**Background**

Builders of unmanned aircraft and camera mounts need a standard-size digital servo with metal gears for high-voltage supplies. It turns an arm to the angle set by a pulse signal and holds it there. It must replace servos already fitted to existing panels, arms and receivers.

**Goals**

- Stall torque of 2.42 N·m at 7.4 V.
- 60° from rest in 0.13 s at 7.4 V, a mean of 462°/s.
- 0.6 N·m for long periods, drawing about 8 W while turning.
- Commanded travel of 90° each way, with end stops of its own beyond that.
- No more than 1° of lost motion at the output.
- No damage from stall at 8.4 V, which is 2.73 N·m, whether an arm of 20 mm or more is blocked or the output runs against its end stop.

**Constraints**

- Supply of 6.0 to 8.4 V from a receiver or a two-cell pack.
- The body goes into a panel opening of 41 × 20.5 mm, in a panel 3 mm thick, with its lead attached.
- Four mounting holes of 4.5 mm on a pattern of 49.5 × 10 mm.
- Overall height, output included, no more than 50 mm.
- Output: 25-tooth servo spline, 5.9 mm in diameter, with an M3 arm screw.
- Lead of at least 280 mm with a keyed three-way servo plug at 2.54 mm pitch.
- Mass of 62 g with the lead.
- Outdoor use in rain and spray; no formal sealing class is required.
- 20,000 units a year.

---

**What 62 grams have to do**

Two numbers pull against each other: 2.42 N·m at stall and 60° in 0.13 s. The panel opening fixes the plan of the body. I take 40.2 × 20 mm, which leaves 0.8 mm lengthwise and 0.5 mm across. A motor of Ø17 is about the largest that stands upright in that width with a metal wall round it.

I choose a coreless motor, 17 × 15 mm, with 12.95 mN·m at stall and 23,900 rpm free at 7.4 V. An iron-cored rotor has more inertia, and there is little time to spend on it. At a ratio of 275:1 the free output speed is 23,900 × 6 / 275 = 522°/s, so 60° takes 0.115 s and only 0.015 s is left for the start.

The ratio has little room. At 91% a mesh over four meshes, 12.95 mN·m × 275 × 0.686 gives 2.44 N·m. A ratio of 250 gives 2.22 N·m, which is too weak. A ratio of 330 runs free at 434°/s, which is too slow.

**Four meshes on two pins**

Three meshes would need 6.5:1 each. With a 10-tooth pinion, even at module 0.3, that makes a wheel of 19.5 mm pitch diameter, and the gear room is 17.6 mm wide. So there are four: 9:51, 11:49, 10:34 and 10:32.

If every gear had its own axis in line, motor and output would stand 37.75 mm apart, and with their radii the train would be about 55 mm long. I fold it instead. Gears A and C share a centre pin at x −0.65, and gear B turns on a second pin directly over the motor at x −9.65. Motor and output are then 19.75 mm apart. The price is that gear B must bridge the motor pinion, so its wheel becomes a bell over a fixed hood that carries its pin.

At 8.4 V the output sees 2.73 N·m. On a pitch radius of 8 mm that is 341 N, or 363 N along the tooth flank. I estimate 510 to 520 MPa at the roots of wheel C and the output gear. 7075 aluminium yields at about 500, so these two are steel: 42CrMo4 at 50 HRC for wheel C and case-hardened 16MnCr5 for the output gear. Wheel C alone gains about 1.4 g by this. Wheels A and B stay 7075, hard-anodised. The pinions on the pins are hardened 42CrMo4, and the motor pinion is brass.

The centre pin is Ø2. Gear C loads its lower support with about 190 N, 3.4 mm from the end of the gear, which makes 650 N·mm and 830 MPa. A Ø1.5 pin would see nearly 2,000 MPa, close to yield even for hardened steel.

**Holding the output while a sensor reads it**

The position sensor is a potentiometer of 220° under the output, driven directly, so gear play doesn't falsify its reading. Its shaft has to pass the lower bearing. I put that bearing, 6 × 13 × 3.5 mm, inside the output gear, on a hollow spigot of the gear deck. Placed wholly below the teeth it would add 2.1 mm of height. Two upper bearings, each 6 × 10 × 2.5 mm, sit one on the other in the top cover. The middle of the pair is 9.85 mm above that of the lower bearing.

The teeth put 295 N on the lower bearing and 70 N on the upper pair. A blocked 20 mm arm pushes 2.73 / 0.02 = 137 N at the spline, and adds up to 90 and 230 N. The lower then carries 385 N of its 440 N static rating. A single upper bearing would carry 305 N of 220 N, which is too much. The pair carries 300 N, and 2 × 220 / 300 gives a static safety of 1.5 if the two share the load evenly. Neither may take more than 73% of it, which is to be tested.

Each bearing is pressed by the ring that meets plastic and slips on the steel gear. Cover and gear therefore lift off by hand, and no press force goes through the balls.

A rib milled in one piece with the output gear meets two blocks in the top cover at 95° each way. At stall it presses with about 430 N on 5.5 mm², or 80 MPa on glass-filled nylon. This force acts 5.7 mm above the middle of the lower bearing and puts 430 × 5.7 / 9.85 = 250 N on the upper pair. With the tooth load that makes about 280 N on the pair, a static safety of 2 × 220 / 280 = 1.6 if shared evenly, and about 390 N on the lower. A single upper bearing would carry about 320 N here, again past its rating. The second one adds 2.5 mm of height. The rib sweeps the side away from wheel C, which runs over the output gear and clears its shaft by 0.19 mm.

**Getting two watts out of the motor**

A steady 0.6 N·m takes 0.6 / 2.42 × 4.4 A = 1.1 A. Turning at the full 7.4 V, that is 8.1 W from the supply, of which 1.1² × 1.7 Ω = 2 W heats the winding. A nylon case would keep this heat at the wall beside the motor. I make the middle case of 6063 aluminium, with a seat 0.075 mm clear of the motor, so that all 24 cm² of its sides share the work. In still air, at 10 W/m²K, those sides alone would still need about 80 K. The mount and moving air must help. Without them the metal could pass 100 °C and burn a hand. So the board carries a temperature sensor, on a copper land that a lug of the middle case presses on, and the controller is to cut the current back at 65 °C, which a hand can touch briefly. In still air at 25 °C that allows 40 of the 80 K, so half the heat, and 0.6 × √0.5 = 0.42 N·m when holding. Turning adds about (8.1 − 2) × 0.31 = 1.9 W of gear friction, and leaves less. How closely the sensor follows the metal is to be tested.

At 20,000 a year an extruded section pays for its die. It brings motor seat, screw channels and fins in one profile, and the rest is milled and tapped from the two ends. The covers and the gear deck are PA6-GF30 mouldings with 0.6° of draft on their tall walls. The deck's floor is 3.1 mm thick round the spigot, with five ribs on top. 390 N at 1.75 mm above the spigot's foot gives about 35 MPa there.

**Rain, and a lead that must tilt in**

O-rings of 0.7 mm cord lie in both case joints, in glands 0.52 mm deep, so they are squeezed by a quarter. A third ring seals the output shaft. Spline and journal both begin with 20° lead-ins, since this ring must pass over the spline at assembly. The six case screws have nylon washers under their heads.

The lead leaves through a rubber grommet that stands 1.2 mm out of the end. The servo is then 41.4 mm long, more than the opening. So the grommet sits low, with its outer part ending 6 mm above the base. Tilted by about 11° with the grommet already through, the body measures 40.9 mm across the opening.

The control board lies flat under the motor, pressed against the middle case by a foam pad. It carries a controller, a regulator, an H-bridge and the temperature sensor. The motor and sensor wires are looped so that the wired board comes 20 mm out of the case. No wire crosses a moving joint.

**Building it from the deck outward**

The potentiometer is screwed under the deck. Gear A slides in sideways under the hood, then the pins and the motor follow. The deck drops into the middle case. Gear B goes on, then the output gear, then gear C, because wheel C lies over the output gear. After greasing, the top cover closes with two M1.6 screws into the metal. The board is wired beside the case, and the bottom cover closes with four long screws into the top cover. For service, taking out these four screws frees the board, and taking out the top two as well frees the gears.

**Check against the brief**

- Stall torque: 2.44 N·m calculated, but not shown, as the 91% a mesh is assumed; to be tested. At 90% it is 2.34 N·m, and the motor must be stronger.
- 60° in 0.13 s: open until the start is worked out from rotor inertia and gear drag, as it may cost only 0.015 s; to be tested.
- 0.6 N·m for long periods: 8.1 W while turning, as asked; winding temperature to be tested. In still air, without help from the mount, missed: the limit of 65 °C leaves about 0.42 N·m holding, and less turning, which is still to be calculated. I ask the buyer how long 0.6 N·m must last there.
- Travel: met by the mechanism, stops at 95°; the controller's program is left out here.
- Lost motion: about 0.8° estimated; to be tested.
- Stall at 8.4 V: the bearings hold on paper, both with a blocked 20 mm arm and against the end stop, with a static safety of 1.1 on the lower and at least 1.5 on the upper pair; how evenly the pair shares its load is to be tested. The steel teeth hold on paper, with up to 570 of 1,400 MPa at the root and 2,000 of 2,400 on the flank. Wheel B's root bears 330 of 500 MPa, but its flank, at 1,100 MPa, relies on its hard coat; if that cracks in the test, the wheel must be steel. The stop's 80 MPa is below the 110 or so of damp PA6-GF30 at 23 °C; its strength at 65 °C, the root of its block and the blow of the running rotor need a sum before release. The spigot gives an estimated 0.05 mm.
- Supply range: the board is specified for it; to be tested at both ends.
- Panel opening: it fits on nominal sizes, but tilting in leaves only 0.1 mm; the tolerances of case and opening must be added up, and it is to be tested with real ones.
- Mounting pattern: met, four holes of 4.5 mm on 49.5 × 10 mm.
- Height: met, 47.3 mm.
- Spline and arm screw: met, 25 teeth on 5.9 mm, with M3 thread 5 mm deep.
- Lead and plug: met, 320 mm, with a keyed plug of three contacts at 2.54 mm.
- Mass: missed by about an eighth on my estimate, mainly through the steel gears; to be weighed. The second upper bearing, with its longer shaft and boss, makes up about 1.4 g of it. Lighter gears wouldn't bear the stall, so I ask the buyer whether 70 g will do.
- Rain and spray: every joint is sealed; to be tested.
- Volume: the processes are chosen for it; the output rate is to be tested.

Stall can be borne for seconds only, so the controller is to cut the current back after 0.6 s.

design.py (build123d, millimetres) builds the pieces and their assembly, and ends with product, the parts list, where each made piece names the folder of its shop programs. Its other words: bodies: what moves as one, the first standing still; joins: how the copies of a body hold; joints: a tree, each at 0 in the pose drawn; stops: copies that meet at the end of a range; couples: gears, screws, belts and cables; cables: drawn only; order: each copy with the way it comes from, and how far; show: about six seconds of the product at work; yearly: how many are made in a year; spec: the ratings, loads, sizes and flows of such a product; drives: what moves each axis. Part 1 of 2:

FILE: design.py
"""Standard-size digital high-voltage servo: coreless motor, four spur meshes, 25-tooth output spline."""
import math

from build123d import *


# ---- Case. Heights named *_Z stand above the base; the output end is +x.
CASE_L, CASE_W, CASE_R = 40.2, 20, 1.2
MID_LOW_Z, MID_HIGH_Z = 4, 24
SHOULDER_Z, ROOF_Z, RING_Z, BOSS_Z, SPLINE_TOP_Z = 37.2, 39, 42.5, 43.5, 47.3
OUTPUT_X = (CASE_L - CASE_W) / 2
DRAFT = 0.6
SLIP = 0.05  # play a side of a spigot in its seat
LEAD_IN = 0.3

# ---- Top cover
ROOF_W, ROOF_SLOPE_FROM, ROOF_SLOPE_L, ROOF_BLEND_R, SHOULDER_R = 19, 0.8, 1.8, 2, 0.25
RING_D, BOSS_D, BOSS_HOLE_D, EDGE_R = 13.3, 11, 6.3, 0.15
SPOKES, SPOKE_W, SPOKE_END_R = 6, 1, 9.3
TAB_Z, TAB_T, TAB_W, TAB_SPAN, TAB_R = 27.6, 2.9, 18, 55.2, 1.2
MOUNT_PITCH_X, MOUNT_PITCH_Y, MOUNT_D, MOUNT_SLOT_W = 49.5, 10, 4.5, 2.2  # standard servo mounting pattern
GUSSET_W, GUSSET_H, GUSSET_KNEE_H, GUSSET_NOSE_L, GUSSET_KNEE_R = 1.6, 1.7, 1.1, 2.2, 4
TOP_SCREW_X, TOP_SCREW_Y, TOP_NOTCH_W, TOP_SEAT_Z = 3.7, 7.9, 3.4, 37.7
WALL, ROOF_T = 1.2, 1.3
CORNER_X, CORNER_Y, CORNER_BOSS_R = 17.6, 7.45, 1.8  # long screws
GUIDE_W, GUIDE_RIB, CORNER_RIB_L = 3.8, 0.9, 4.3  # ribs that guide the top screws and hold the deck down
BEARING_BOSS_D, INSERT_BOSS_D, ROOF_RIB_W, ROOF_RIB_H = 12.6, 5.4, 0.9, 1.3
STOP_L, STOP_FROM_R, STOP_CORE_D, STOP_CORE_R = 3.5, 5.3, 1.4, 8.2  # the two end stops

# ---- Middle case, inside
MID_WALL, SEAT_WALL, CHANNEL_D, LUG_R = 1.4, 1.5, 2.6, 1.7
RAW_SEAT_D, MOTOR_SEAT_D, HORN_R, BAY_R = 16.6, 17.15, 0.5, 1
FIN_Y, SIDE_FIN_X, FIN_T, FIN_L, SIDE_FIN_L = 5.2, 14.4, 1.3, 2.2, 1.6  # the deck stands on the fins and lugs
REBATE_INSET, REBATE_DEPTH, REBATE_R = 0.4, 0.52, 1.5  # gland of a case seal, here and in the bottom cover
REGISTER_DEPTH = 0.7  # takes the spigot of the bottom cover
WIRE_GATE_W, WIRE_GATE_Z = 11.8, 9
NOTCH_W, NOTCH_Z = 6.4, 5.85
MID_EDGE = 0.1

# ---- Bottom cover
RELIEF_Z, BELLY_L, BELLY_CHAMFER = 1.5, 31.8, 1.4
GLAND_INSET, GLAND_R = 1.25, 0.8  # inner wall of a case seal's gland, shared with deck and top cover
SPIGOT_INSET, SPIGOT_T = MID_WALL + SLIP, 0.8
FLOOR_Z, END_FLOOR_Z, WELL_L, FLOOR_R = 1.5, 2.8, 28, 0.4
HEAD_POCKET_D, LONG_SEAT_Z, HEAD_BOSS_R = 3.5, 2.9, 2.7
LEDGE_X, LEDGE_L, LEDGE_W = 9, 3, 1.2

# ---- Gear train: module, teeth and profile shift of pinion and wheel, thinning of each tooth, and more on a wheel for its coat
# At stall on 8.4 V, with the root's notch: the two slow meshes, steel of 50 HRC or more on both sides, bear up to 570 MPa at the root and 2000 on the flank,
# where they yield at 1400 and 2400. Wheel B, the harder worked of the two hard-anodised aluminium wheels, bears 330 MPa at the root and yields at 500;
# its flank bears 1100 MPa, whose shear peaks 0.013 deep, within the coat.
# Teeth and bores leave the output 0.8 deg of lost motion. All meshes, pins and thrust faces run in grease.
FAST_CENTRES, OUTPUT_CENTRES = 9, 10.75
FIRST = dict(module=0.3, pinion=9, wheel=51, shifts=(0.45, -0.45), backlash=0.02, coat=0.03)  # motor to A
SECOND = dict(module=0.3, pinion=11, wheel=49, shifts=(0.35, -0.35), backlash=0.02, coat=0.03)  # A to B
THIRD = dict(module=0.4, pinion=10, wheel=34, shifts=(0.4, 0.14), backlash=0.012, coat=0)  # B to C
FOURTH = dict(module=0.5, pinion=10, wheel=32, shifts=(0.4, 0.14), backlash=0.015, coat=0)  # C to output


def ratio(mesh):
    return mesh["wheel"] / mesh["pinion"]


def pinion(mesh):
    return dict(module=mesh["module"], teeth=mesh["pinion"], shift=mesh["shifts"][0], backlash=mesh["backlash"], pressure_angle=20)


def wheel(mesh):
    return dict(module=mesh["module"], teeth=mesh["wheel"], shift=mesh["shifts"][1], backlash=mesh["backlash"] + mesh["coat"], pressure_angle=20)


def tip_d(gear):
    return gear["module"] * (gear["teeth"] + 2 + 2 * gear["shift"])


def root_d(gear):
    return gear["module"] * (gear["teeth"] - 2.5 + 2 * gear["shift"])


CENTRE_X = OUTPUT_X - OUTPUT_CENTRES
MOTOR_X = CENTRE_X - FAST_CENTRES  # the second pin stands over the motor
GEAR_FLOOR_Z, GEAR_ROOF_Z, END_PLAY, END_PLAY_B = 25.1, 35.8, 0.1, 0.15  # 0.3 in all on each pin
PIN_D, CENTRE_PIN_L, SECOND_PIN_L = 2, 15, 10
GEAR_BORE_D = 2.03  # reamed before hardening, as it is too small to grind
COLLAR_H = 0.2  # a pinion stands proud of its wheel
GRIP, STEEL_GRIP = 0.03, 0.015  # interference of its short teeth in an aluminium wheel and in a steel one
PINION_A_L, WHEEL_A_T, SEAT_A_D, PILOT_A_D = 3.2, 0.8, 3.7, 3.1
WHEEL_B_Z, WHEEL_B_T, SEAT_B_D, PILOT_B_D = 26.6, 1.5, 4.5, 3.8
BELL_D, BELL_BORE_D, BELL_H, BELL_DEPTH = 10, 8, 6.25, 3.85
WHEEL_C_T, SEAT_C_D, PILOT_C_D = 2.2, 5.7, 4.7
MOTOR_PINION_Z, MOTOR_PINION_L, MOTOR_PINION_BORE_D = 23.8, 3, 1.48
PINION_EDGE, ROOT_ROUND = 0.1, 0.4  # the root's rounding is in modules
PINION_A_Z = GEAR_FLOOR_Z + END_PLAY
PINION_B_Z = WHEEL_B_Z + BELL_DEPTH - COLLAR_H
PINION_B_L = GEAR_ROOF_Z - END_PLAY_B - PINION_B_Z
PINION_B_SEAT_L = WHEEL_B_Z + BELL_H - PINION_B_Z
PINION_C_Z = PINION_A_Z + PINION_A_L + END_PLAY
PINION_C_L = GEAR_ROOF_Z - END_PLAY - PINION_C_Z
WHEEL_C_Z = PINION_C_Z + PINION_C_L - COLLAR_H - WHEEL_C_T

# ---- Output bearings
# At stall on 8.4 V the tooth force of 363 N puts 295 N on the lower (440 N static rating) and 70 N on the upper pair (220 N each).
# A 20 mm arm adds up to 90 and 230 N: a static safety of 1.1 on the lower, and 1.5 on the pair if the two share the load evenly.
LOWER_BEARING = dict(bore=6, d=13, w=3.5, inner_d=8, outer_bore=11, balls=8, ball_d=2)  # 618/6, open
UPPER_BEARING = dict(bore=6, d=10, w=2.5, inner_d=7.2, outer_bore=8.9, balls=10, ball_d=1.2)  # MR106, open
LOWER_BEARING_Z, UPPER_BEARING_Z, RING_RELIEF_H, OUTPUT_FLOAT = 27.1, 36.2, 0.2, 0.15  # the float keeps the cover from preloading them
UPPER_BEARINGS_Z = [UPPER_BEARING_Z, UPPER_BEARING_Z + UPPER_BEARING["w"]]  # two, one on the other
UPPER_TOP_Z = UPPER_BEARINGS_Z[-1] + UPPER_BEARING["w"]
BEARING_SPIGOT_D, COVER_SEAT_D = 6.04, 9.94  # each bearing is pressed by the ring that meets plastic
BEARING_SEAT_D, JOURNAL_D = 13.005, 5.995  # and slips on the output gear, H6 and g5, so that cover and gear lift off by hand

# ---- Output gear; its origin lies in the underside of its hub
SPLINE_TEETH, SPLINE_D, SPLINE_ROOT_D = 25, 5.9, 5.25  # 25T servo spline
SPLINE_L, SPLINE_EDGE, SPLINE_LAND, SPLINE_FLOOR = 3.9, 0.35, 0.2, 0.1
NECK_D, NECK_L = 5, 0.4  # relief that the serration runs out into
SEAL_LEAD_D, SEAL_LEAD_ANGLE, SEAL_LEAD_R = 5.6, 20, 0.5  # lead-ins of spline and journal, ISO 3601-2, for the shaft seal, whose bore is 5.75 in its gland
ARM_THREAD_D, ARM_THREAD_PITCH, ARM_THREAD_L, ARM_HOLE_L = 3, 0.5, 5, 6.5  # M3 arm screw, depth
ARM_SINK_D, ARM_SINK_ANGLE = 4, 120
OUTPUT_Z, OUTPUT_T, OUTPUT_TIP_D, HUB_D, SHAFT_D = 28.5, 4.4, 17, 14.6, 6.6
# The stop rib meets a block of the top cover with 430 N at stall, flat on 5.5 mm2: 80 MPa on the nylon, 170 in the rib
STOP_RIB_W, STOP_RIB_R, STOP_RIB_H, STOP_RIB_BLEND_R, STOP_GAP = 2, 7.35, 3, 3.1, 0.3
KEY_D, KEY_FLAT, KEY_R, KEY_H, KEY_GRIP, POT_GRIP = 4.8, 1.5, 1.1, 1.9, 0.04, 0.02  # the sensor coupler is a D outside and inside, and fits one way only
KEY_NOTCH_D, KEY_NOTCH_H = 2, 1.2  # notch in the coupler's pocket, opposite the flat, for the stub of its gate
JOURNAL_Z = UPPER_BEARING_Z - OUTPUT_FLOAT
PEDESTAL_TOP_Z = LOWER_BEARING_Z + LOWER_BEARING["w"]
KEY_Z = PEDESTAL_TOP_Z + RING_RELIEF_H
TRAVEL, STOP_ANGLE = 90, 95  # each way: as far as the pulse commands, and to the stop

# ---- Deck
DECK_Z, DECK_T, RIM_T, SCREW_PAD_R, MOTOR_PAD_Z = 22, 1.6, 1.05, 1.9, 24
RIM_END_PLAY = 0.1  # more play lengthwise, where the pins place the top cover
HOOD_D, HOOD_BORE_D, HOOD_CEILING_Z, HOOD_TOP_Z, GEAR_GAP = 7.2, 4.8, 27.1, 28.2, 0.2
SHUT_OFF_ANGLE = 3.5  # lean of the hood's window, where the halves of the mould shut on each other
SPRUE_X, SPRUE_D, SPRUE_TAPER = 2.6, 3, 1.5  # the stub of the sprue hangs free between motor seat and sensor
PEDESTAL_D, PEDESTAL_BORE_D, DECK_RIB_W, DECK_RIB_ANGLE, DECK_RIB_Z = 7.8, 3.4, 2, 45, LOWER_BEARING_Z - 0.3
INSERT_D, INSERT_L, INSERT_SEAT_D = 3.2, 2.3, 3.14  # the knurl bites into the seat
INSERT_BORE_D, INSERT_MOUTH = 2.02, 0.25  # a pin can lean 0.07 or more, to meet its seat in the other moulding
HOOD_INSERT_Z = PINION_B_Z - END_PLAY_B - INSERT_L
DECK_INSERT_Z = GEAR_FLOOR_Z - INSERT_L
WHEEL_A_WAY = tip_d(wheel(FIRST)) + 2 * GEAR_GAP

# ---- Bought units
MOTOR_D, MOTOR_L, MOTOR_NOSE_D, MOTOR_NOSE_H, MOTOR_SHAFT_D, MOTOR_SHAFT_L = 17, 15, 6, 1, 1.5, 4.8
MOTOR_PILOT_Z = DECK_Z + MOTOR_NOSE_H + SLIP
MOTOR_SCREW_Y, MOTOR_THREAD_L, MOTOR_TAG_X, MOTOR_TAG_Y, MOTOR_TAG_H = 6, 2.5, -2.4, 2.9, 1.2
POT_L, POT_W, POT_H, POT_COLLAR_D, POT_COLLAR_H = 11, 9.8, 3.8, 5, 0.8
POT_EAR_Y, POT_EAR_D, POT_EAR_T, POT_SHAFT_D, POT_SHAFT_L, POT_FLAT, POT_FLAT_L = 6.75, 3.4, 0.8, 3, 10.4, 0.6, 2.2
POT_TAG_Y, POT_TAG_PITCH, POT_TAG_H = 3.2, 2.5, 2
PLUG_L, PLUG_W, PLUG_T, PLUG_PITCH, PLUG_KEY = 14, 8, 2.7, 2.54, 0.7  # JR servo plug
M16 = dict(d=1.6, pitch=0.35, clear=1.8, head_d=3.2, head_h=1.3)  # ISO 7045
TAPPING = dict(d=1.7, pilot=1.35, clear=1.9, head_d=3.2, head_h=1.41)  # thread-forming, for plastics
TOP_SCREW_L, TOP_THREAD_L, TOP_HOLE_L, MOTOR_SCREW_L, LONG_SCREW_L, POT_SCREW_L = 20, 5, 6.5, 4, 28, 5

# ---- Seals
CASE_CORD, SHAFT_CORD = 0.7, 0.8
SHAFT_GLAND_D, SHAFT_GLAND_H = 7.35, 1.05
WASHER_T = 0.2  # seals a case screw's head on its whole seat: 0.05 N m gives 150 N, or 29 MPa
GROMMET_LIP, GROMMET_NOSE_L, GROMMET_SQUEEZE, CORE_GRIP = 0.8, 0.4, 0.15, 0.1
GROMMET_TOP_Z = NOTCH_Z + GROMMET_SQUEEZE  # so low that the servo tilts, lead first, into a 41 x 20.5 opening in a panel of 3
SHAFT_GLAND_Z = UPPER_TOP_Z + RING_RELIEF_H

# ---- Board and wires
BOARD_FROM_X, BOARD_TO_X, BOARD_W, BOARD_T, BOARD_NOTCH_R, BOARD_R = -17.65, 15.2, 15.1, 1, 2.9, 0.5
BOARD_TOP_Z = MID_LOW_Z + REGISTER_DEPTH
BOARD_Z = BOARD_TOP_Z - BOARD_T
TEMP_SENSOR_L, TEMP_SENSOR_W, TEMP_SENSOR_GAP = 1.6, 0.8, 0.3  # chip thermistor, beside a lug of the middle case that presses on its copper land
PAD_L, PAD_W, PAD_T, PAD_R = 27, 12.5, 3, 1.5
CORE_D, MOTOR_WIRE_D, POT_WIRE_D, LEAD_L, LEAD_Z = 1.3, 0.9, 0.8, 320, 5
POWER_HOLE_D, SIGNAL_HOLE_D = 1, 0.7
LEAD_HOLES = [(13, k * 2.2) for k in (-1, 0, 1)]  # pulse, plus, minus
MOTOR_HOLES = [(6, k * 4.7) for k in (-1, 1)]
POT_HOLES = [(OUTPUT_X + k * 2, 5.9) for k in (-1, 0, 1)]  # minus, wiper, 5 V
WIRE_BEND_R, MOTOR_LOOP_X, MOTOR_LOOP_Z, POT_LOOP_Y = 2.7, 0.8, 14, -4.8  # service loops: the wired board comes 20 out of the case
COIL_AT, COIL_R, COIL_PITCH, COIL_FROM = (19, 37), 11.8, 1.7, -28

CORNERS = [(i * CORNER_X, j * CORNER_Y) for i in (-1, 1) for j in (-1, 1)]
TOP_SCREWS = [(TOP_SCREW_X, j * TOP_SCREW_Y) for j in (-1, 1)]
MOTOR_SCREWS = [(MOTOR_X, j * MOTOR_SCREW_Y) for j in (-1, 1)]
POT_SCREWS = [(OUTPUT_X, j * POT_EAR_Y) for j in (-1, 1)]
PINS = [(CENTRE_X, 0), (MOTOR_X, 0)]
UP = (Align.CENTER, Align.CENTER, Align.MIN)


def levels(origin_z):
    """Sketch planes by their height above the base, for a piece whose origin lies at origin_z."""
    return lambda z: Plane.XY.offset(z - origin_z)


def footprint(inset=0.0, radius=CASE_R, mode=Mode.ADD):
    return RectangleRounded(CASE_L - 2 * inset, CASE_W - 2 * inset, radius, mode=mode)


def discs(plane, places, d):
    with BuildSketch(plane) as sketch:
        with Locations(*places):
            Circle(d / 2)
    return sketch.sketch


def section(points, x=0.0):
    """Half a section, as (radius, z), to revolve about an upright axis at x."""
    with BuildSketch(Plane.XZ) as sketch:
        with BuildLine():
            Polyline([(x + r, z) for r, z in points], close=True)
        make_face()
    return sketch.sketch


def upright(x):
    return Axis((x, 0, 0), (0, 0, 1))


def polar(r, angle):
    return r * math.cos(angle), r * math.sin(angle)


def half_tooth(gear, r):
    """Half the angle that an involute tooth fills at radius r."""
    pressure, pitch_r = math.radians(gear["pressure_angle"]), gear["module"] * gear["teeth"] / 2
    thick = gear["module"] * (math.pi / 2 + 2 * gear["shift"] * math.tan(pressure)) - gear["backlash"]
    roll = math.acos(min(pitch_r * math.cos(pressure) / r, 1))
    return thick / (2 * pitch_r) + math.tan(pressure) - pressure - math.tan(roll) + roll


def tooth_gaps(gear):
    """All gaps of a spur gear that has a tooth on +x."""
    root, tip, half = root_d(gear) / 2, tip_d(gear) / 2 + 0.02, math.pi / gear["teeth"]
    start = root + ROOT_ROUND * gear["module"]
    radii = [start + (tip - start) * k / 6 for k in range(7)]
    flanks = [[polar(r, side * (half - half_tooth(gear, r))) for r in radii] for side in (-1, 1)]
    with BuildSketch() as gap:
        with BuildLine():
            for flank in flanks:
                Spline(flank)
            for end, r in ((0, root), (-1, tip)):
                ThreePointArc(flanks[0][end], (r, 0), flanks[1][end])
        make_face()
    with BuildSketch() as gaps:
        with PolarLocations(0, gear["teeth"], math.degrees(half)):
            add(gap.sketch)
    return gaps.sketch


def toothed_hole(gear, pilot_d, seat_d, grip):
    """Corners of the broached hole that grips a pinion's shortened teeth."""
    radii = [pilot_d / 2, (pilot_d + seat_d) / 4, (seat_d - grip) / 2]
    flank = [(r, half_tooth(gear, r) - grip / 2 / r) for r in radii]
    tooth = [(r, -a) for r, a in flank] + flank[::-1] + [(pilot_d / 2, math.pi / gear["teeth"])]
    return [polar(r, a + k * math.tau / gear["teeth"]) for k in range(gear["teeth"]) for r, a in tooth]


def roof_plan(inset):
    with BuildSketch() as plan:
        with Locations((OUTPUT_X, 0)):
            Circle(ROOF_W / 2 - inset)
            Rectangle(CASE_L, ROOF_W - 2 * inset, align=(Align.MAX, Align.CENTER))
    return plan.sketch


def corner_blocks(grow=0.0):
    """The plan of the four corner bosses, which run out through the walls."""
    with BuildSketch() as blocks:
        with Locations(*[(x + math.copysign(CORNER_BOSS_R, x), y + math.copysign(CORNER_BOSS_R, y)) for x, y in CORNERS]):
            RectangleRounded(4 * CORNER_BOSS_R + 2 * grow, 4 * CORNER_BOSS_R + 2 * grow, CORNER_BOSS_R + grow)
    return blocks.sketch


def ring_relief_r(bearing):
    """A shoulder that touches the outer ring only ends here."""
    return (bearing["outer_bore"] - END_PLAY) / 2


def make_top_cover():
    at = levels(MID_HIGH_Z)
    rise = lambda z: z - MID_HIGH_Z
    peg_z, eave_z, ceiling_z = MID_HIGH_Z - REBATE_DEPTH + SLIP, SHOULDER_Z - WALL, ROOF_Z - ROOF_T
    end, stop_z = -CASE_L / 2, OUTPUT_Z + OUTPUT_T + STOP_GAP

    def stop_places(r):
        return [Location((OUTPUT_X, 0), side * STOP_ANGLE) * Pos(r, side * (STOP_RIB_W + STOP_L + SLIP) / 2) for side in (-1, 1)]

    def slope(x, low_z, high_z, blend):
        """What the roof's slope takes off at the motor end."""
        with BuildSketch(Plane.XZ) as side:
            Polygon((x, rise(low_z)), (x + ROOF_SLOPE_L, rise(high_z)), (0, rise(high_z)), (0, rise(BOSS_Z)), (-CASE_L, rise(BOSS_Z)), (-CASE_L, rise(low_z)), align=None)
            fillet(side.vertices().sort_by_distance((x + ROOF_SLOPE_L, rise(high_z), 0))[0], blend)
        return side.sketch

    with BuildPart() as stops:  # two blocks that the stop rib meets flat
        with BuildSketch(at(stop_z)):
            with Locations(*stop_places(STOP_FROM_R)):
                RectangleRounded(CASE_W / 2, STOP_L, 0.1, align=(Align.MIN, Align.CENTER))
        extrude(amount=ROOF_Z - stop_z, taper=-DRAFT)

    with BuildPart() as room:  # the gear room
        with BuildSketch(at(MID_HIGH_Z)):
            footprint(WALL, GLAND_R)
        extrude(amount=rise(ceiling_z), taper=DRAFT)
        with BuildSketch(at(eave_z)):
            footprint()
            add(roof_plan(WALL), mode=Mode.SUBTRACT)
        extrude(amount=ROOF_Z - eave_z, mode=Mode.SUBTRACT)
        extrude(slope(end + WALL + 0.3, eave_z, ceiling_z, ROOF_BLEND_R), amount=CASE_W, both=True, mode=Mode.SUBTRACT)
        with BuildSketch(at(MID_HIGH_Z)):
            add(corner_blocks())
        extrude(amount=rise(ROOF_Z), taper=-DRAFT, mode=Mode.SUBTRACT)
        with BuildSketch(at(GEAR_FLOOR_Z)):  # ribs that hold the deck down
            with GridLocations(CASE_L - 2 * WALL, CASE_W - 2 * WALL, 2, 2):
                RectangleRounded(2 * CORNER_RIB_L, 2 * GUIDE_RIB, 0.3)
            with Locations(*[(x, y + math.copysign(GUIDE_RIB, y)) for x, y in TOP_SCREWS]):
                RectangleRounded(GUIDE_W, 2 * GUIDE_RIB, 0.3)
        extrude(amount=ROOF_Z - GEAR_FLOOR_Z, taper=-DRAFT, mode=Mode.SUBTRACT)
        for places, d, z in ((TOP_SCREWS, TOP_NOTCH_W + 1.6, UPPER_BEARING_Z), (PINS, INSERT_BOSS_D, GEAR_ROOF_Z + END_PLAY), ([(OUTPUT_X, 0)], BEARING_BOSS_D, UPPER_BEARING_Z)):
            extrude(discs(at(z), places, d), amount=ROOF_Z - GEAR_ROOF_Z, taper=-1, mode=Mode.SUBTRACT)
        with BuildSketch(at(ceiling_z - ROOF_RIB_H)):  # ribs that tie the pin bosses to the walls
            with Locations(*PINS):
                Rectangle(ROOF_RIB_W, CASE_W)
            with Locations(((end + OUTPUT_X) / 2, 0)):
                Rectangle(OUTPUT_X - end, ROOF_RIB_W)
        extrude(amount=ROOF_T + ROOF_RIB_H, mode=Mode.SUBTRACT)
        add(stops.part, mode=Mode.SUBTRACT)

    with BuildPart() as spoke:
        with BuildSketch(Plane.XZ):
            foot = (BOSS_D + RING_D) / 4
            Polygon((foot, rise(ROOF_Z)), (SPOKE_END_R, rise(ROOF_Z)), (RING_D / 2, rise(RING_Z)), (foot, rise(RING_Z)), align=None)
        extrude(amount=SPOKE_W / 2, both=True)

    with BuildPart() as tabs:
        with BuildSketch(at(TAB_Z)):
            RectangleRounded(TAB_SPAN, TAB_W, TAB_R)
        extrude(amount=TAB_T)
        fillet(tabs.edges().group_by(Axis.Z)[-1], EDGE_R)
        with BuildSketch(at(TAB_Z)):
            with GridLocations(MOUNT_PITCH_X, MOUNT_PITCH_Y, 2, 2):
                Circle(MOUNT_D / 2)
            with GridLocations(TAB_SPAN, MOUNT_PITCH_Y, 2, 2):
                Rectangle(TAB_SPAN - MOUNT_PITCH_X, MOUNT_SLOT_W)
        extrude(amount=TAB_T, mode=Mode.SUBTRACT)

    with BuildPart() as cover:
        for z in (SHOULDER_Z, MID_HIGH_Z):  # widest under the tabs, where the mould parts
            with BuildSketch(at(TAB_Z)):
                footprint()
            extrude(amount=z - TAB_Z, taper=DRAFT)
        fillet(cover.edges().group_by(Axis.Z)[-1], SHOULDER_R)
        with BuildSketch(at(SHOULDER_Z)):  # roof
            add(roof_plan(0))
            Rectangle(CASE_L - 2 * ROOF_SLOPE_FROM, CASE_W, mode=Mode.INTERSECT)
            with Locations((OUTPUT_X, 0)):
                Circle(ROOF_W / 2)
        extrude(amount=ROOF_Z - SHOULDER_Z)
        extrude(slope(end + ROOF_SLOPE_FROM, SHOULDER_Z, ROOF_Z, ROOF_BLEND_R), amount=CASE_W, both=True, mode=Mode.SUBTRACT)
        with BuildSketch(Plane.XZ) as boss:
            with Locations((OUTPUT_X, rise(ROOF_Z))):
                Rectangle(RING_D / 2, RING_Z - ROOF_Z, align=Align.MIN)
                Rectangle(BOSS_D / 2, BOSS_Z - ROOF_Z, align=Align.MIN)
            fillet(boss.vertices().sort_by_distance((OUTPUT_X + RING_D / 2, rise(RING_Z), 0))[0], EDGE_R)
            fillet(boss.vertices().sort_by_distance((OUTPUT_X + BOSS_D / 2, rise(BOSS_Z), 0))[0], EDGE_R)
        revolve(axis=upright(OUTPUT_X))
        with Locations((OUTPUT_X, 0)):
            with PolarLocations(0, SPOKES):
                add(spoke.part)
        add(tabs.part)
        with BuildSketch(Plane.XZ) as gusset:  # one on each tab
            top, tip = rise(TAB_Z + TAB_T), TAB_SPAN / 2 - EDGE_R
            half = [(tip, top), (tip - GUSSET_NOSE_L, top + GUSSET_KNEE_H), (CASE_L / 2, top + GUSSET_H)]
            Polygon(*half, *[(-x, z) for x, z in half[::-1]], align=None)
            fillet(gusset.vertices().filter_by(lambda v: CASE_L / 2 + 1 < abs(v.X) < tip - 1), GUSSET_KNEE_R)
        extrude(amount=GUSSET_W / 2, both=True)
        add(room.part, mode=Mode.SUBTRACT)
        extrude(discs(at(stop_z), stop_places(STOP_CORE_R), STOP_CORE_D), amount=SHOULDER_Z - stop_z, taper=DRAFT, mode=Mode.SUBTRACT)  # against sink, beyond the rib's reach
        with BuildSketch(at(TOP_SEAT_Z)):  # notches for the heads of the top screws
            with Locations(*[(x, y + math.copysign(TOP_NOTCH_W / 2, y)) for x, y in TOP_SCREWS]):
                SlotCenterToCenter(TOP_NOTCH_W, TOP_NOTCH_W, rotation=90)
        extrude(amount=RING_Z - TOP_SEAT_Z, mode=Mode.SUBTRACT)  # through the ends of two spokes as well
        extrude(discs(at(GEAR_FLOOR_Z), TOP_SCREWS, M16["clear"] + 0.15), amount=TOP_SEAT_Z - GEAR_FLOOR_Z, taper=DRAFT, mode=Mode.SUBTRACT)
        with BuildSketch(at(MID_HIGH_Z)):  # pegs inside the seal
            footprint(GLAND_INSET, GLAND_R)
            add(corner_blocks(), mode=Mode.INTERSECT)
        extrude(amount=rise(peg_z))
        extrude(discs(at(peg_z), CORNERS, TAPPING["pilot"] + 0.1), amount=eave_z - 1 - peg_z, taper=DRAFT, mode=Mode.SUBTRACT)
        with Locations(*[(x, y, rise(peg_z)) for x, y in CORNERS]):
            Cone(TAPPING["d"] / 2, TAPPING["d"] / 2 - LEAD_IN, LEAD_IN, align=UP, mode=Mode.SUBTRACT)
        extrude(discs(at(GEAR_ROOF_Z), PINS, INSERT_SEAT_D), amount=INSERT_L, mode=Mode.SUBTRACT)
        seat, relief, low, high = COVER_SEAT_D / 2, ring_relief_r(UPPER_BEARING), UPPER_BEARING_Z, UPPER_TOP_Z
        bore = [(0, low), (seat + LEAD_IN, low), (seat, low + LEAD_IN), (seat, high), (relief, high), (relief, SHAFT_GLAND_Z),
                (SHAFT_GLAND_D / 2, SHAFT_GLAND_Z), (SHAFT_GLAND_D / 2, SHAFT_GLAND_Z + SHAFT_GLAND_H), (BOSS_HOLE_D / 2, SHAFT_GLAND_Z + SHAFT_GLAND_H), (BOSS_HOLE_D / 2, BOSS_Z), (0, BOSS_Z)]
        revolve(section([(r, rise(z)) for r, z in bore], OUTPUT_X), axis=upright(OUTPUT_X), mode=Mode.SUBTRACT)
    return cover.part


def case_section():
    """The extruded section of the middle case: motor seat, screw channels and the bay for sensor and board parts."""
    inner_l, inner_w = CASE_L - 2 * MID_WALL, CASE_W - 2 * MID_WALL
    with BuildSketch() as seat:
        with Locations((MOTOR_X, 0)):
            Circle(RAW_SEAT_D / 2)
        with Locations((CHANNEL_D / 2 - inner_l / 2, 0)):
            SlotOverall(inner_w, CHANNEL_D, rotation=90)
        fillet(seat.vertices().filter_by(lambda v: abs(v.X + inner_l / 2 - CHANNEL_D) < 0.01 and abs(v.Y) < CORNER_Y - 1), HORN_R)
    with BuildSketch() as bay:
        RectangleRounded(inner_l, inner_w, CHANNEL_D / 2)
        with Locations((MOTOR_X, 0)):
            Circle(MOTOR_D / 2 + SEAT_WALL, mode=Mode.SUBTRACT)
            Rectangle(CASE_L, CASE_W, align=(Align.MAX, Align.CENTER), mode=Mode.SUBTRACT)
        with Locations(*TOP_SCREWS):
            Circle(LUG_R, mode=Mode.SUBTRACT)
        fillet(bay.vertices().filter_by(lambda v: v.X < OUTPUT_X and abs(abs(v.Y) - inner_w / 2) < 0.01), BAY_R)
        with Locations(*[(inner_l / 2, j * FIN_Y) for j in (-1, 1)]):
            SlotOverall(2 * FIN_L, FIN_T, mode=Mode.SUBTRACT)
        fillet(bay.vertices().filter_by(lambda v: abs(v.X - inner_l / 2) < 0.01 and abs(v.Y) < FIN_Y + FIN_T), HORN_R)
        with Locations(*[(SIDE_FIN_X, j * inner_w / 2) for j in (-1, 1)]):
            SlotOverall(2 * SIDE_FIN_L, FIN_T, rotation=90, mode=Mode.SUBTRACT)
        fillet(bay.vertices().filter_by(lambda v: abs(v.X - SIDE_FIN_X) < FIN_T and abs(abs(v.Y) - inner_w / 2) < 0.01), HORN_R)
    with BuildSketch() as profile:
        footprint()
        add([seat.sketch, bay.sketch], mode=Mode.SUBTRACT)
    return profile.sketch


def make_middle_case():
    at = levels(MID_LOW_Z)
    with BuildPart() as case:
        extrude(case_section(), amount=MID_HIGH_Z - MID_LOW_Z)
        chamfer([edge for end in (0, -1) for edge in case.faces().sort_by(Axis.Z)[end].outer_wire().edges()], MID_EDGE)
        with BuildSketch(at(MID_HIGH_Z)):  # rebate for the upper seal
            footprint(REBATE_INSET, REBATE_R)
        extrude(amount=-REBATE_DEPTH, mode=Mode.SUBTRACT)
        for low, high in ((DECK_Z, MID_HIGH_Z), (MID_LOW_Z, BOARD_TOP_Z)):  # seats of the deck, and of bottom cover and board
            with BuildSketch(at(low)):
                footprint(MID_WALL, CHANNEL_D / 2)
            extrude(amount=high - low, mode=Mode.SUBTRACT)
        extrude(discs(at(MID_LOW_Z), [(MOTOR_X, 0)], MOTOR_SEAT_D), amount=DECK_Z - MID_LOW_Z, mode=Mode.SUBTRACT)
        with BuildSketch(at(MID_LOW_Z)):  # way for the motor wires
            with Locations((MOTOR_X, 0)):
                Rectangle(TOP_SCREW_X - MOTOR_X, WIRE_GATE_W, align=(Align.MIN, Align.CENTER))
        extrude(amount=WIRE_GATE_Z - MID_LOW_Z, mode=Mode.SUBTRACT)
        with BuildSketch(at(MID_LOW_Z)):  # notch for the grommet
            with Locations((CASE_L / 2, 0)):
                Rectangle(4 * MID_WALL, NOTCH_W)
        extrude(amount=NOTCH_Z - MID_LOW_Z, mode=Mode.SUBTRACT)
        extrude(discs(at(DECK_Z), TOP_SCREWS, M16["clear"]), amount=MID_HIGH_Z - DECK_Z, mode=Mode.SUBTRACT)
        extrude(discs(at(DECK_Z), TOP_SCREWS, M16["d"]), amount=-TOP_THREAD_L, mode=Mode.SUBTRACT)
        extrude(discs(at(DECK_Z), TOP_SCREWS, M16["d"] - M16["pitch"]), amount=-TOP_HOLE_L, mode=Mode.SUBTRACT)
    return case.part


def make_bottom_cover():
    at = levels(0)
    top_z = BOARD_TOP_Z - SLIP
    with BuildPart() as room:
        with BuildSketch(at(top_z)):
            footprint(SPIGOT_INSET + SPIGOT_T, GLAND_R)
        extrude(amount=FLOOR_Z - top_z, taper=1)
        fillet(room.edges().group_by(Axis.Z)[0], FLOOR_R)
        with BuildSketch(at(END_FLOOR_Z)):
            with GridLocations(WELL_L + CASE_W, 0, 2, 1):
                Rectangle(CASE_W, CASE_W)
        extrude(amount=-END_FLOOR_Z, mode=Mode.SUBTRACT)
        extrude(discs(at(top_z), CORNERS, 2 * HEAD_BOSS_R), amount=-top_z, taper=-1, mode=Mode.SUBTRACT)
        with BuildSketch(at(BOARD_Z - SLIP)):  # ledges under the board
            with GridLocations(2 * LEDGE_X, CASE_W - 2 * (SPIGOT_INSET + SPIGOT_T), 2, 2):
                RectangleRounded(LEDGE_L, 2 * LEDGE_W, 0.4)
        extrude(amount=-BOARD_Z, taper=-1, mode=Mode.SUBTRACT)
    with BuildPart() as cover:
        with BuildSketch(at(MID_LOW_Z)):
            footprint()
        extrude(amount=-MID_LOW_Z, taper=DRAFT)
        with BuildSketch(Plane.XZ):  # both ends are relieved for the screw heads
            half = [(BELLY_L / 2 - RELIEF_Z, 0), (BELLY_L / 2, RELIEF_Z), (CASE_L, RELIEF_Z), (CASE_L, MID_LOW_Z)]
            Polygon(*half, *[(-x, z) for x, z in half[::-1]], align=None)
        extrude(amount=CASE_W, both=True, mode=Mode.INTERSECT)
        chamfer(cover.edges().filter_by(Axis.X).group_by(Axis.Z)[0], BELLY_CHAMFER)
        with BuildSketch(at(MID_LOW_Z)):  # groove for the lower seal
            footprint(REBATE_INSET, REBATE_R)
            footprint(GLAND_INSET, GLAND_R, Mode.SUBTRACT)
        extrude(amount=-REBATE_DEPTH, mode=Mode.SUBTRACT)
        with BuildSketch(at(MID_LOW_Z)):  # spigot in the middle case
            footprint(SPIGOT_INSET, CHANNEL_D / 2)
        extrude(amount=top_z - MID_LOW_Z)
        chamfer(cover.edges().group_by(Axis.Z)[-1], LEAD_IN)
        with BuildSketch(at(MID_LOW_Z)):  # it leaves room for the screws and the grommet
            add(corner_blocks())
            with Locations((CASE_L / 2, 0)):
                Rectangle(CASE_W / 2, NOTCH_W + 2 * GROMMET_LIP)
        extrude(amount=top_z - MID_LOW_Z, mode=Mode.SUBTRACT)
        add(room.part, mode=Mode.SUBTRACT)
        for d, depth in ((HEAD_POCKET_D, LONG_SEAT_Z), (TAPPING["clear"], top_z)):
            extrude(discs(at(0), CORNERS, d), amount=depth, mode=Mode.SUBTRACT)
    return cover.part


def hood_window(plane):
    """The part of the hood's plan where wheel A slides in from the side, to reach the motor pinion."""
    with BuildSketch(plane) as window:
        with Locations((MOTOR_X, 0)):
            Circle(HOOD_D / 2 + LEAD_IN)
        with Locations((CENTRE_X, 0)):
            Rectangle(WHEEL_A_WAY, CASE_W, mode=Mode.INTERSECT)
    return window.sketch


def hood_cone(top_z):
    """Within this cone the window is drafted downward, outside it upward; over the ceiling it runs on as the edge of the hood's roof."""
    foot_r = MOTOR_NOSE_D / 2
    ceiling_r = foot_r - (HOOD_CEILING_Z - MOTOR_PILOT_Z) * math.tan(math.radians(SHUT_OFF_ANGLE))
    roof = [(ceiling_r - (top_z - HOOD_CEILING_Z) * math.tan(math.radians(DRAFT)), top_z)] if top_z > HOOD_CEILING_Z else []
    outline = [(0, MOTOR_PILOT_Z), (foot_r, MOTOR_PILOT_Z), (ceiling_r, HOOD_CEILING_Z), *roof, (0, top_z)]
    with BuildPart() as cone:
        revolve(section([(r, z - DECK_Z) for r, z in outline], MOTOR_X), axis=upright(MOTOR_X))
    return cone.part


def rim_plan(inset=0.0, mode=Mode.ADD):
    return RectangleRounded(CASE_L - 2 * (GLAND_INSET + RIM_END_PLAY + inset), CASE_W - 2 * (GLAND_INSET + inset), GLAND_R, mode=mode)


def make_deck():
    at = levels(DECK_Z)
    plate_z, hood_top_z = DECK_Z + DECK_T, HOOD_INSERT_Z + INSERT_L - END_PLAY
    with BuildPart() as pedestal:  # carries the lower bearing
        extrude(discs(at(LOWER_BEARING_Z), [(OUTPUT_X, 0)], PEDESTAL_D), amount=GEAR_FLOOR_Z - LOWER_BEARING_Z, taper=-DRAFT)
        with BuildSketch(at(DECK_RIB_Z)):  # ribs to the rim and the fins
            with Locations((OUTPUT_X, 0)):
                with PolarLocations(0, 5, -2 * DECK_RIB_ANGLE, 4 * DECK_RIB_ANGLE, endpoint=True):
                    Rectangle(CASE_W, DECK_RIB_W, align=(Align.MIN, Align.CENTER))
            rim_plan(RIM_T - LEAD_IN, Mode.INTERSECT)
            add(corner_blocks(LEAD_IN), mode=Mode.SUBTRACT)
        extrude(amount=GEAR_FLOOR_Z - DECK_RIB_Z)
        extrude(discs(at(LOWER_BEARING_Z), [(OUTPUT_X, 0)], BEARING_SPIGOT_D), amount=LOWER_BEARING["w"])
        chamfer(pedestal.edges().group_by(Axis.Z)[-1], LEAD_IN)
        with BuildSketch(at(GEAR_FLOOR_Z)):  # flat that lets wheel A pass; the tooth force bears 67 deg to either side of it
            with Locations((CENTRE_X, 0)):
                Rectangle(WHEEL_A_WAY - 0.1, CASE_W)
        extrude(amount=PEDESTAL_TOP_Z - GEAR_FLOOR_Z, taper=-DRAFT, mode=Mode.SUBTRACT)
    with BuildPart() as inner_window:
        extrude(hood_window(at(MOTOR_PILOT_Z)), amount=HOOD_CEILING_Z - MOTOR_PILOT_Z, taper=DRAFT)
        add(hood_cone(HOOD_CEILING_Z), mode=Mode.INTERSECT)
    with BuildPart() as outer_window:
        extrude(hood_window(at(plate_z)), amount=HOOD_TOP_Z - plate_z, taper=-DRAFT)
        add(hood_cone(HOOD_TOP_Z), mode=Mode.SUBTRACT)
    with BuildPart() as deck:
        with BuildSketch(at(DECK_Z)):  # plate, a spigot in the middle case
            footprint(MID_WALL + 2 * SLIP, CHANNEL_D / 2)
        extrude(amount=DECK_T)
        chamfer(deck.edges().group_by(Axis.Z)[0], LEAD_IN)
        with BuildSketch(at(plate_z)):  # rim, a spigot in the top cover
            rim_plan()
        extrude(amount=GEAR_FLOOR_Z - plate_z)
        chamfer(deck.edges().group_by(Axis.Z)[-1], LEAD_IN)
        with BuildSketch(at(plate_z)):  # the plate is thinned, but for the screw pads and the floor round the pedestal
            rim_plan(RIM_T)
            add(corner_blocks(RIM_T + 2 * SLIP), mode=Mode.SUBTRACT)
            with Locations(*TOP_SCREWS):
                Circle(SCREW_PAD_R, mode=Mode.SUBTRACT)
            with Locations((TOP_SCREW_X, 0)):
                Rectangle(CASE_L, CASE_W, align=(Align.MIN, Align.CENTER), mode=Mode.SUBTRACT)
        extrude(amount=GEAR_FLOOR_Z - plate_z, mode=Mode.SUBTRACT)
        extrude(discs(at(plate_z), MOTOR_SCREWS, 2 * SCREW_PAD_R), amount=MOTOR_PAD_Z - plate_z)
        add(pedestal.part)
        extrude(discs(at(GEAR_FLOOR_Z - END_PLAY), [(CENTRE_X, 0)], INSERT_BOSS_D), amount=plate_z - GEAR_FLOOR_Z, taper=-1)
        extrude(discs(at(plate_z), [(MOTOR_X, 0)], HOOD_D), amount=HOOD_TOP_Z - plate_z, taper=DRAFT)  # hood over the motor pinion
        extrude(discs(at(HOOD_TOP_Z), [(MOTOR_X, 0)], INSERT_BOSS_D), amount=hood_top_z - HOOD_TOP_Z, taper=1)
        extrude(discs(at(DECK_Z), POT_SCREWS, POT_EAR_D), amount=POT_EAR_T - POT_H, taper=DRAFT)
        extrude(discs(at(DECK_Z), [(SPRUE_X, 0)], SPRUE_D), amount=POT_EAR_T - POT_H, taper=SPRUE_TAPER)  # the sprue, cut off level with the sensor's bosses
        extrude(discs(at(DECK_Z), [(MOTOR_X, 0)], HOOD_BORE_D), amount=HOOD_CEILING_Z - DECK_Z, taper=DRAFT, mode=Mode.SUBTRACT)
        extrude(discs(at(DECK_Z), [(MOTOR_X, 0)], MOTOR_NOSE_D + SLIP), amount=MOTOR_PILOT_Z - DECK_Z, mode=Mode.SUBTRACT)  # the motor's pilot, closed all round
        for window in (inner_window, outer_window):
            add(window.part, mode=Mode.SUBTRACT)
        extrude(discs(at(DECK_Z), [(OUTPUT_X, 0)], POT_COLLAR_D + SLIP), amount=POT_COLLAR_H + SLIP, mode=Mode.SUBTRACT)
        extrude(discs(at(DECK_Z), [(OUTPUT_X, 0)], PEDESTAL_BORE_D), amount=PEDESTAL_TOP_Z - DECK_Z, taper=DRAFT, mode=Mode.SUBTRACT)
        for place, z in zip(PINS, (DECK_INSERT_Z, HOOD_INSERT_Z)):
            extrude(discs(at(z), [place], INSERT_SEAT_D), amount=INSERT_L, mode=Mode.SUBTRACT)
        with BuildSketch(at(DECK_Z)):  # ways for the corner bosses and the screws
            add(corner_blocks(RIM_END_PLAY + SLIP))
            with Locations(*MOTOR_SCREWS):
                Circle(M16["clear"] / 2)
            with Locations(*[(x, y + math.copysign(1, y)) for x, y in TOP_SCREWS]):
                SlotCenterToCenter(2, M16["clear"], rotation=90)
        extrude(amount=GEAR_FLOOR_Z - DECK_Z, mode=Mode.SUBTRACT)
        extrude(discs(at(DECK_Z + POT_EAR_T - POT_H), POT_SCREWS, TAPPING["pilot"]), amount=POT_SCREW_L - POT_EAR_T + 0.6, mode=Mode.SUBTRACT)
    return deck.part


def pinion_outline(gear, length, seat_d=None, seat_l=0.0):
    """A pinion's blank as (radius, z), from the end that is pressed into its wheel."""
    tip, edge = tip_d(gear) / 2, PINION_EDGE
    start = [(seat_d / 2 - COLLAR_H, 0), (seat_d / 2, COLLAR_H), (seat_d / 2, seat_l), (tip, seat_l)] if seat_d else [(tip - edge, 0), (tip, edge)]
    return start + [(tip, length - edge), (tip - edge, length)]


PINIONS = {
    "motor": dict(gear=pinion(FIRST), length=MOTOR_PINION_L),
    "A": dict(gear=pinion(SECOND), length=PINION_A_L, seat_d=SEAT_A_D, seat_l=COLLAR_H + WHEEL_A_T),
    "B": dict(gear=pinion(THIRD), length=PINION_B_L, seat_d=SEAT_B_D, seat_l=PINION_B_SEAT_L),
    "C": dict(gear=pinion(FOURTH), length=PINION_C_L, seat_d=SEAT_C_D, seat_l=COLLAR_H + WHEEL_C_T),
}


def build_pinion(sizes, bore_d):
    with BuildPart() as part:
        revolve(section([(bore_d / 2, 0), *pinion_outline(**sizes), (bore_d / 2, sizes["length"])]), axis=Axis.Z)
        extrude(tooth_gaps(sizes["gear"]), amount=sizes["length"], mode=Mode.SUBTRACT)
    return part.part


def make_motor_pinion():
    return build_pinion(PINIONS["motor"], MOTOR_PINION_BORE_D)


def make_pinion_a():
    return build_pinion(PINIONS["A"], GEAR_BORE_D)


def make_pinion_b():
    return build_pinion(PINIONS["B"], GEAR_BORE_D)


def make_pinion_c():
    return build_pinion(PINIONS["C"], GEAR_BORE_D)


def build_wheel(gear, face, outline, hole):
    with BuildPart() as part:
        revolve(section(outline), axis=Axis.Z)
        extrude(tooth_gaps(gear), amount=face, mode=Mode.SUBTRACT)
        with BuildSketch():
            Polygon(*hole, align=None)
        extrude(amount=max(z for _, z in outline), mode=Mode.SUBTRACT)
    return part.part


def disc_outline(gear, face):
    return [(1, 0), (tip_d(gear) / 2, 0), (tip_d(gear) / 2, face), (1, face)]


HOLE_A = toothed_hole(pinion(SECOND), PILOT_A_D, SEAT_A_D, GRIP)
HOLE_B = toothed_hole(pinion(THIRD), PILOT_B_D, SEAT_B_D, GRIP)
HOLE_C = toothed_hole(pinion(FOURTH), PILOT_C_D, SEAT_C_D, STEEL_GRIP)


def make_wheel_a():
    return build_wheel(wheel(FIRST), WHEEL_A_T, disc_outline(wheel(FIRST), WHEEL_A_T), HOLE_A)


def make_wheel_b():
    tip, bell, bore = tip_d(wheel(SECOND)) / 2, BELL_D / 2, BELL_BORE_D / 2
    outline = [(1, BELL_DEPTH), (bore, BELL_DEPTH), (bore, 0), (tip, 0), (tip, WHEEL_B_T), (bell, WHEEL_B_T), (bell, BELL_H - LEAD_IN), (bell - LEAD_IN, BELL_H), (1, BELL_H)]
    return build_wheel(wheel(SECOND), WHEEL_B_T, outline, HOLE_B)


def make_wheel_c():
    return build_wheel(wheel(THIRD), WHEEL_C_T, disc_outline(wheel(THIRD), WHEEL_C_T), HOLE_C)


def seal_lead_l(d):
    """Length of the lead-in that opens the shaft seal to diameter d."""
    return (d - SEAL_LEAD_D) / 2 / math.tan(math.radians(SEAL_LEAD_ANGLE))


OUTPUT_L, HUB_L = SPLINE_TOP_Z - LOWER_BEARING_Z, OUTPUT_Z - LOWER_BEARING_Z
FACE_H, SHOULDER_H = HUB_L + OUTPUT_T, JOURNAL_Z - LOWER_BEARING_Z
SPLINE_LEAD_H, NECK_H = OUTPUT_L - SPLINE_EDGE + (SPLINE_D - SEAL_LEAD_D) / 2, OUTPUT_L - SPLINE_L - NECK_L
JOURNAL_H = NECK_H - seal_lead_l(JOURNAL_D)
OUTPUT_SPLINE = [  # (radius, z), from the end down
    (SPLINE_D / 2 - SPLINE_EDGE, OUTPUT_L), (SEAL_LEAD_D / 2, SPLINE_LEAD_H), (SPLINE_D / 2, SPLINE_LEAD_H - seal_lead_l(SPLINE_D)), (SPLINE_D / 2, NECK_H + NECK_L)]
OUTPUT_NECK = [(NECK_D / 2, NECK_H + NECK_L), (NECK_D / 2, NECK_H), (SEAL_LEAD_D / 2, NECK_H), (JOURNAL_D / 2, JOURNAL_H)]
OUTPUT_OUTLINE = [  # from the journal down to the tips
    (JOURNAL_D / 2, SHOULDER_H), (SHAFT_D / 2, SHOULDER_H), (SHAFT_D / 2, FACE_H + STOP_RIB_H), (STOP_RIB_R, FACE_H + STOP_RIB_H), (STOP_RIB_R, FACE_H),
    (OUTPUT_TIP_D / 2 - PINION_EDGE, FACE_H), (OUTPUT_TIP_D / 2, FACE_H - PINION_EDGE)]
OUTPUT_HUB = [(HUB_D / 2 - PINION_EDGE, 0), (HUB_D / 2, PINION_EDGE), (HUB_D / 2, HUB_L), (OUTPUT_TIP_D / 2, HUB_L)]
OUTPUT_RECESS = [  # seat of the lower bearing, from its mouth in
    (BEARING_SEAT_D / 2 + LEAD_IN, 0), (BEARING_SEAT_D / 2, LEAD_IN), (BEARING_SEAT_D / 2, LOWER_BEARING["w"]),
    (ring_relief_r(LOWER_BEARING), LOWER_BEARING["w"]), (ring_relief_r(LOWER_BEARING), KEY_Z - LOWER_BEARING_Z), (0, KEY_Z - LOWER_BEARING_Z)]


def spline_outline(tip_d=SPLINE_D):
    """Corners of the serration."""
    half = math.pi / SPLINE_TEETH
    flank = [(SPLINE_ROOT_D / 2, half - SPLINE_FLOOR / SPLINE_ROOT_D), (tip_d / 2, SPLINE_LAND / SPLINE_D)]
    tooth = [(r, -a) for r, a in flank] + flank[::-1]
    return [polar(r, a + 2 * k * half) for k in range(SPLINE_TEETH) for r, a in tooth]


def stop_rib_plan():
    """The shaft with its rib, which runs out past the turned collar that it is cut from."""
    with BuildSketch() as plan:
        Circle(SHAFT_D / 2)
        Rectangle(STOP_RIB_R + LEAD_IN, STOP_RIB_W, align=(Align.MIN, Align.CENTER))
        fillet(plan.vertices().filter_by(lambda v: 0 < v.X < SHAFT_D / 2), STOP_RIB_BLEND_R)
    return plan.sketch


def d_plan(d, flat, corner_r=0.0):
    """A circle with one flat, toward +x."""
    with BuildSketch() as plan:
        Circle(d / 2)
        with Locations((flat, 0)):
            Rectangle(d, d, align=(Align.MIN, Align.CENTER), mode=Mode.SUBTRACT)
        if corner_r:
            fillet(plan.vertices().group_by(Axis.X)[-1], corner_r)
    return plan.sketch


def make_output_gear():
    with BuildPart() as gear:
        revolve(section([(0, OUTPUT_L), *OUTPUT_SPLINE, *OUTPUT_NECK, *OUTPUT_OUTLINE, *OUTPUT_HUB[::-1], *OUTPUT_RECESS]), axis=Axis.Z)
        fillet(gear.edges().filter_by_position(Axis.Z, JOURNAL_H - SLIP, JOURNAL_H + SLIP), SEAL_LEAD_R)
        with BuildSketch(Plane.XY.offset(FACE_H)):  # the collar is cut away, but for the stop rib
            Circle(OUTPUT_TIP_D / 2)
            add(stop_rib_plan(), mode=Mode.SUBTRACT)
        extrude(amount=STOP_RIB_H, mode=Mode.SUBTRACT)
        extrude(tooth_gaps(wheel(FOURTH)), amount=FACE_H, mode=Mode.SUBTRACT)
        with BuildSketch(Plane.XY.offset(OUTPUT_L)):
            Circle(SHAFT_D / 2)
            Polygon(*spline_outline(SPLINE_D + 0.02), align=None, mode=Mode.SUBTRACT)
        extrude(amount=-SPLINE_L, mode=Mode.SUBTRACT)
        with Locations((0, 0, OUTPUT_L)):
            CounterSinkHole(ARM_THREAD_D / 2, ARM_SINK_D / 2, ARM_THREAD_L, ARM_SINK_ANGLE)
            Hole((ARM_THREAD_D - ARM_THREAD_PITCH) / 2, ARM_HOLE_L)
        with BuildSketch(Plane.XY.offset(KEY_Z - LOWER_BEARING_Z)):  # pocket for the sensor coupler
            add(d_plan(KEY_D, KEY_FLAT, KEY_R))
        extrude(amount=KEY_H, mode=Mode.SUBTRACT)
        extrude(discs(Plane.XY.offset(KEY_Z - LOWER_BEARING_Z), [(-KEY_D / 2, 0)], KEY_NOTCH_D), amount=KEY_NOTCH_H, mode=Mode.SUBTRACT)
    return gear.part


def make_coupler():
    with BuildPart() as coupler:
        extrude(d_plan(KEY_D + KEY_GRIP, KEY_FLAT + KEY_GRIP / 2, KEY_R), amount=KEY_H)
        chamfer(coupler.edges().group_by(Axis.Z)[-1], LEAD_IN)
        extrude(d_plan(POT_SHAFT_D, POT_FLAT - POT_GRIP), amount=KEY_H, mode=Mode.SUBTRACT)  # grips the sensor's shaft on its flat
        chamfer(coupler.faces().sort_by(Axis.Z)[0].inner_wires()[0].edges(), LEAD_IN)
    return coupler.part

def make_insert():
    """It is pressed in by z = 0, and the pin enters at the other end."""
    with BuildPart() as insert:
        Cylinder(INSERT_D / 2, INSERT_L, align=UP)
        chamfer(insert.edges().filter_by(GeomType.CIRCLE).sort_by(Axis.Z)[0], COLLAR_H)
        with Locations((0, 0, INSERT_L)):
            CounterSinkHole(INSERT_BORE_D / 2, INSERT_BORE_D / 2 + INSERT_MOUTH, counter_sink_angle=90)
    return insert.part


def lead_section():
    """The grommet's hole: it follows the three bonded cores, and grips each."""
    with BuildSketch() as hole:
        with GridLocations(CORE_D, 0, 3, 1):
            Circle(CORE_D / 2 - CORE_GRIP)
        Rectangle(2 * CORE_D, CORE_D / 3)
    return hole.sketch


def make_grommet():
    """Its origin lies on the lead's axis, in the case's outer face."""
    floor, top, width = MID_LOW_Z - LEAD_Z, GROMMET_TOP_Z - LEAD_Z, NOTCH_W + 2 * GROMMET_SQUEEZE
    with BuildPart() as grommet:
        with Locations((0, 0, floor)):  # neck, which fills the notch and presses on the case seal
            Box(MID_WALL, width, top - floor, align=(Align.MAX, Align.CENTER, Align.MIN))
        for x, low, high in ((0, floor - GROMMET_LIP, top), (-MID_WALL - GROMMET_LIP, floor, top + GROMMET_LIP)):  # outer and inner flange
            with BuildSketch(Plane.YZ.offset(x)) as flange:
                with Locations((0, low)):
                    Rectangle(NOTCH_W + 2 * GROMMET_LIP, high - low, align=(Align.CENTER, Align.MIN))
                fillet(flange.vertices().group_by(Axis.Y)[-1], GROMMET_LIP / 2)
            extrude(amount=GROMMET_LIP)
        with BuildSketch(Plane.YZ.offset(GROMMET_LIP)):
            SlotOverall(3 * CORE_D + 2 * GROMMET_LIP, 2 * top)
        extrude(amount=GROMMET_NOSE_L)
        with BuildSketch(Plane.YZ):
            add(lead_section())
        extrude(amount=2 * MID_WALL, both=True, mode=Mode.SUBTRACT)
    return grommet.part


def board_outline():
    with BuildSketch() as outline:
        with Locations((BOARD_FROM_X, 0)):
            Rectangle(BOARD_TO_X - BOARD_FROM_X, BOARD_W, align=(Align.MIN, Align.CENTER))
        with Locations(*CORNERS):
            Circle(BOARD_NOTCH_R, mode=Mode.SUBTRACT)
        fillet(outline.vertices(), BOARD_R)
    return outline.sketch


def make_board():
    with BuildPart() as board:
        extrude(board_outline(), amount=BOARD_T)
        for places, d in ((LEAD_HOLES + MOTOR_HOLES, POWER_HOLE_D), (POT_HOLES, SIGNAL_HOLE_D)):
            extrude(discs(Plane.XY, places, d), amount=BOARD_T, mode=Mode.SUBTRACT)
        with Locations((TOP_SCREW_X, TOP_SCREW_Y - LUG_R - TEMP_SENSOR_GAP, BOARD_T)):  # temperature sensor
            Box(TEMP_SENSOR_L, TEMP_SENSOR_W, TEMP_SENSOR_W, align=(Align.CENTER, Align.MAX, Align.MIN))
    return board.part


def make_pad():
    with BuildPart() as pad:
        with BuildSketch():
            RectangleRounded(PAD_L, PAD_W, PAD_R)
        extrude(amount=PAD_T)
    return pad.part


def make_motor_can():
    with BuildPart() as can:
        Cylinder(MOTOR_D / 2, MOTOR_L, align=(Align.CENTER, Align.CENTER, Align.MAX))
        fillet(can.edges().filter_by(GeomType.CIRCLE), 0.4)
        Cylinder(MOTOR_NOSE_D / 2, MOTOR_NOSE_H, align=UP)
        chamfer(can.edges().group_by(Axis.Z)[-1], LEAD_IN)
        with Locations(*[(MOTOR_TAG_X, j * MOTOR_TAG_Y, -MOTOR_L) for j in (-1, 1)]):  # solder tags
            Box(0.4, 1.4, MOTOR_TAG_H, align=(Align.MAX, Align.CENTER, Align.MAX))
        with GridLocations(0, 2 * MOTOR_SCREW_Y, 1, 2):
            Hole(M16["d"] / 2, MOTOR_THREAD_L)
        Hole(MOTOR_SHAFT_D / 2 + 0.02, MOTOR_L - 1.9)
    return can.part


def make_motor_rotor():
    with BuildPart() as rotor:
        with Locations((0, 0, 2 - MOTOR_L)):
            Cylinder(MOTOR_SHAFT_D / 2, MOTOR_L - 2 + MOTOR_SHAFT_L, align=UP)
        chamfer(rotor.edges().group_by(Axis.Z)[-1], 0.15)
    return rotor.part


def make_pot_body():
    with BuildPart() as body:
        with BuildSketch():
            RectangleRounded(POT_L, POT_W, 1.5)
        extrude(amount=-POT_H)
        Cylinder(POT_COLLAR_D / 2, POT_COLLAR_H, align=UP)
        with BuildSketch(Plane.XY.offset(-POT_H)):  # ears
            SlotCenterToCenter(2 * POT_EAR_Y, POT_EAR_D, rotation=90)
            with GridLocations(0, 2 * POT_EAR_Y, 1, 2):
                Circle(TAPPING["clear"] / 2, mode=Mode.SUBTRACT)
        extrude(amount=POT_EAR_T)
        with Locations(*[(k * POT_TAG_PITCH, POT_TAG_Y, -POT_H) for k in (-1, 0, 1)]):  # solder tags
            Box(1, 0.4, POT_TAG_H, align=(Align.CENTER, Align.CENTER, Align.MAX))
        Hole(POT_SHAFT_D / 2 + 0.03, POT_H - 0.9)
    return body.part


def make_pot_shaft():
    with BuildPart() as shaft:
        with Locations((0, 0, 1 - POT_H)):
            Cylinder(POT_SHAFT_D / 2, POT_SHAFT_L + POT_H - 1, align=UP)
        chamfer(shaft.edges().group_by(Axis.Z)[-1], LEAD_IN)
        with Locations((POT_FLAT, 0, POT_SHAFT_L - POT_FLAT_L)):  # at mid-track the flat faces +x, as the stop rib does
            Box(POT_SHAFT_D, POT_SHAFT_D, POT_FLAT_L, align=(Align.MIN, Align.CENTER, Align.MIN), mode=Mode.SUBTRACT)
    return shaft.part


def make_ring(bearing, inner, standing):
    """One ring of a ball bearing. Balls and cage go with the ring that stands still"""
    bore, d = (bearing["bore"], bearing["inner_d"]) if inner else (bearing["outer_bore"], bearing["d"])
    pitch_r, middle = (bearing["inner_d"] + bearing["outer_bore"]) / 4, Plane.XY.offset(bearing["w"] / 2)
    with BuildPart() as ring:
        Cylinder(d / 2, bearing["w"], align=UP)
        if not inner:
            chamfer(ring.edges().filter_by(GeomType.CIRCLE), 0.1)
        Hole(bore / 2)
        if standing:
            with BuildSketch(middle):
                Circle(pitch_r + 0.25)
                Circle(pitch_r - 0.25, mode=Mode.SUBTRACT)
            extrude(amount=0.2, both=True)
            with Locations(middle):
                with PolarLocations(pitch_r, bearing["balls"], 180 / bearing["balls"]):
                    Sphere(bearing["ball_d"] / 2)
        else:
            with Locations(middle):
                Torus(pitch_r, bearing["ball_d"] / 2 + 0.02, mode=Mode.SUBTRACT)
    return ring.part


def make_pin(d, length):
    with BuildPart() as pin:
        Cylinder(d / 2, length, align=UP)
        chamfer(pin.edges().filter_by(GeomType.CIRCLE), 0.15)
    return pin.part
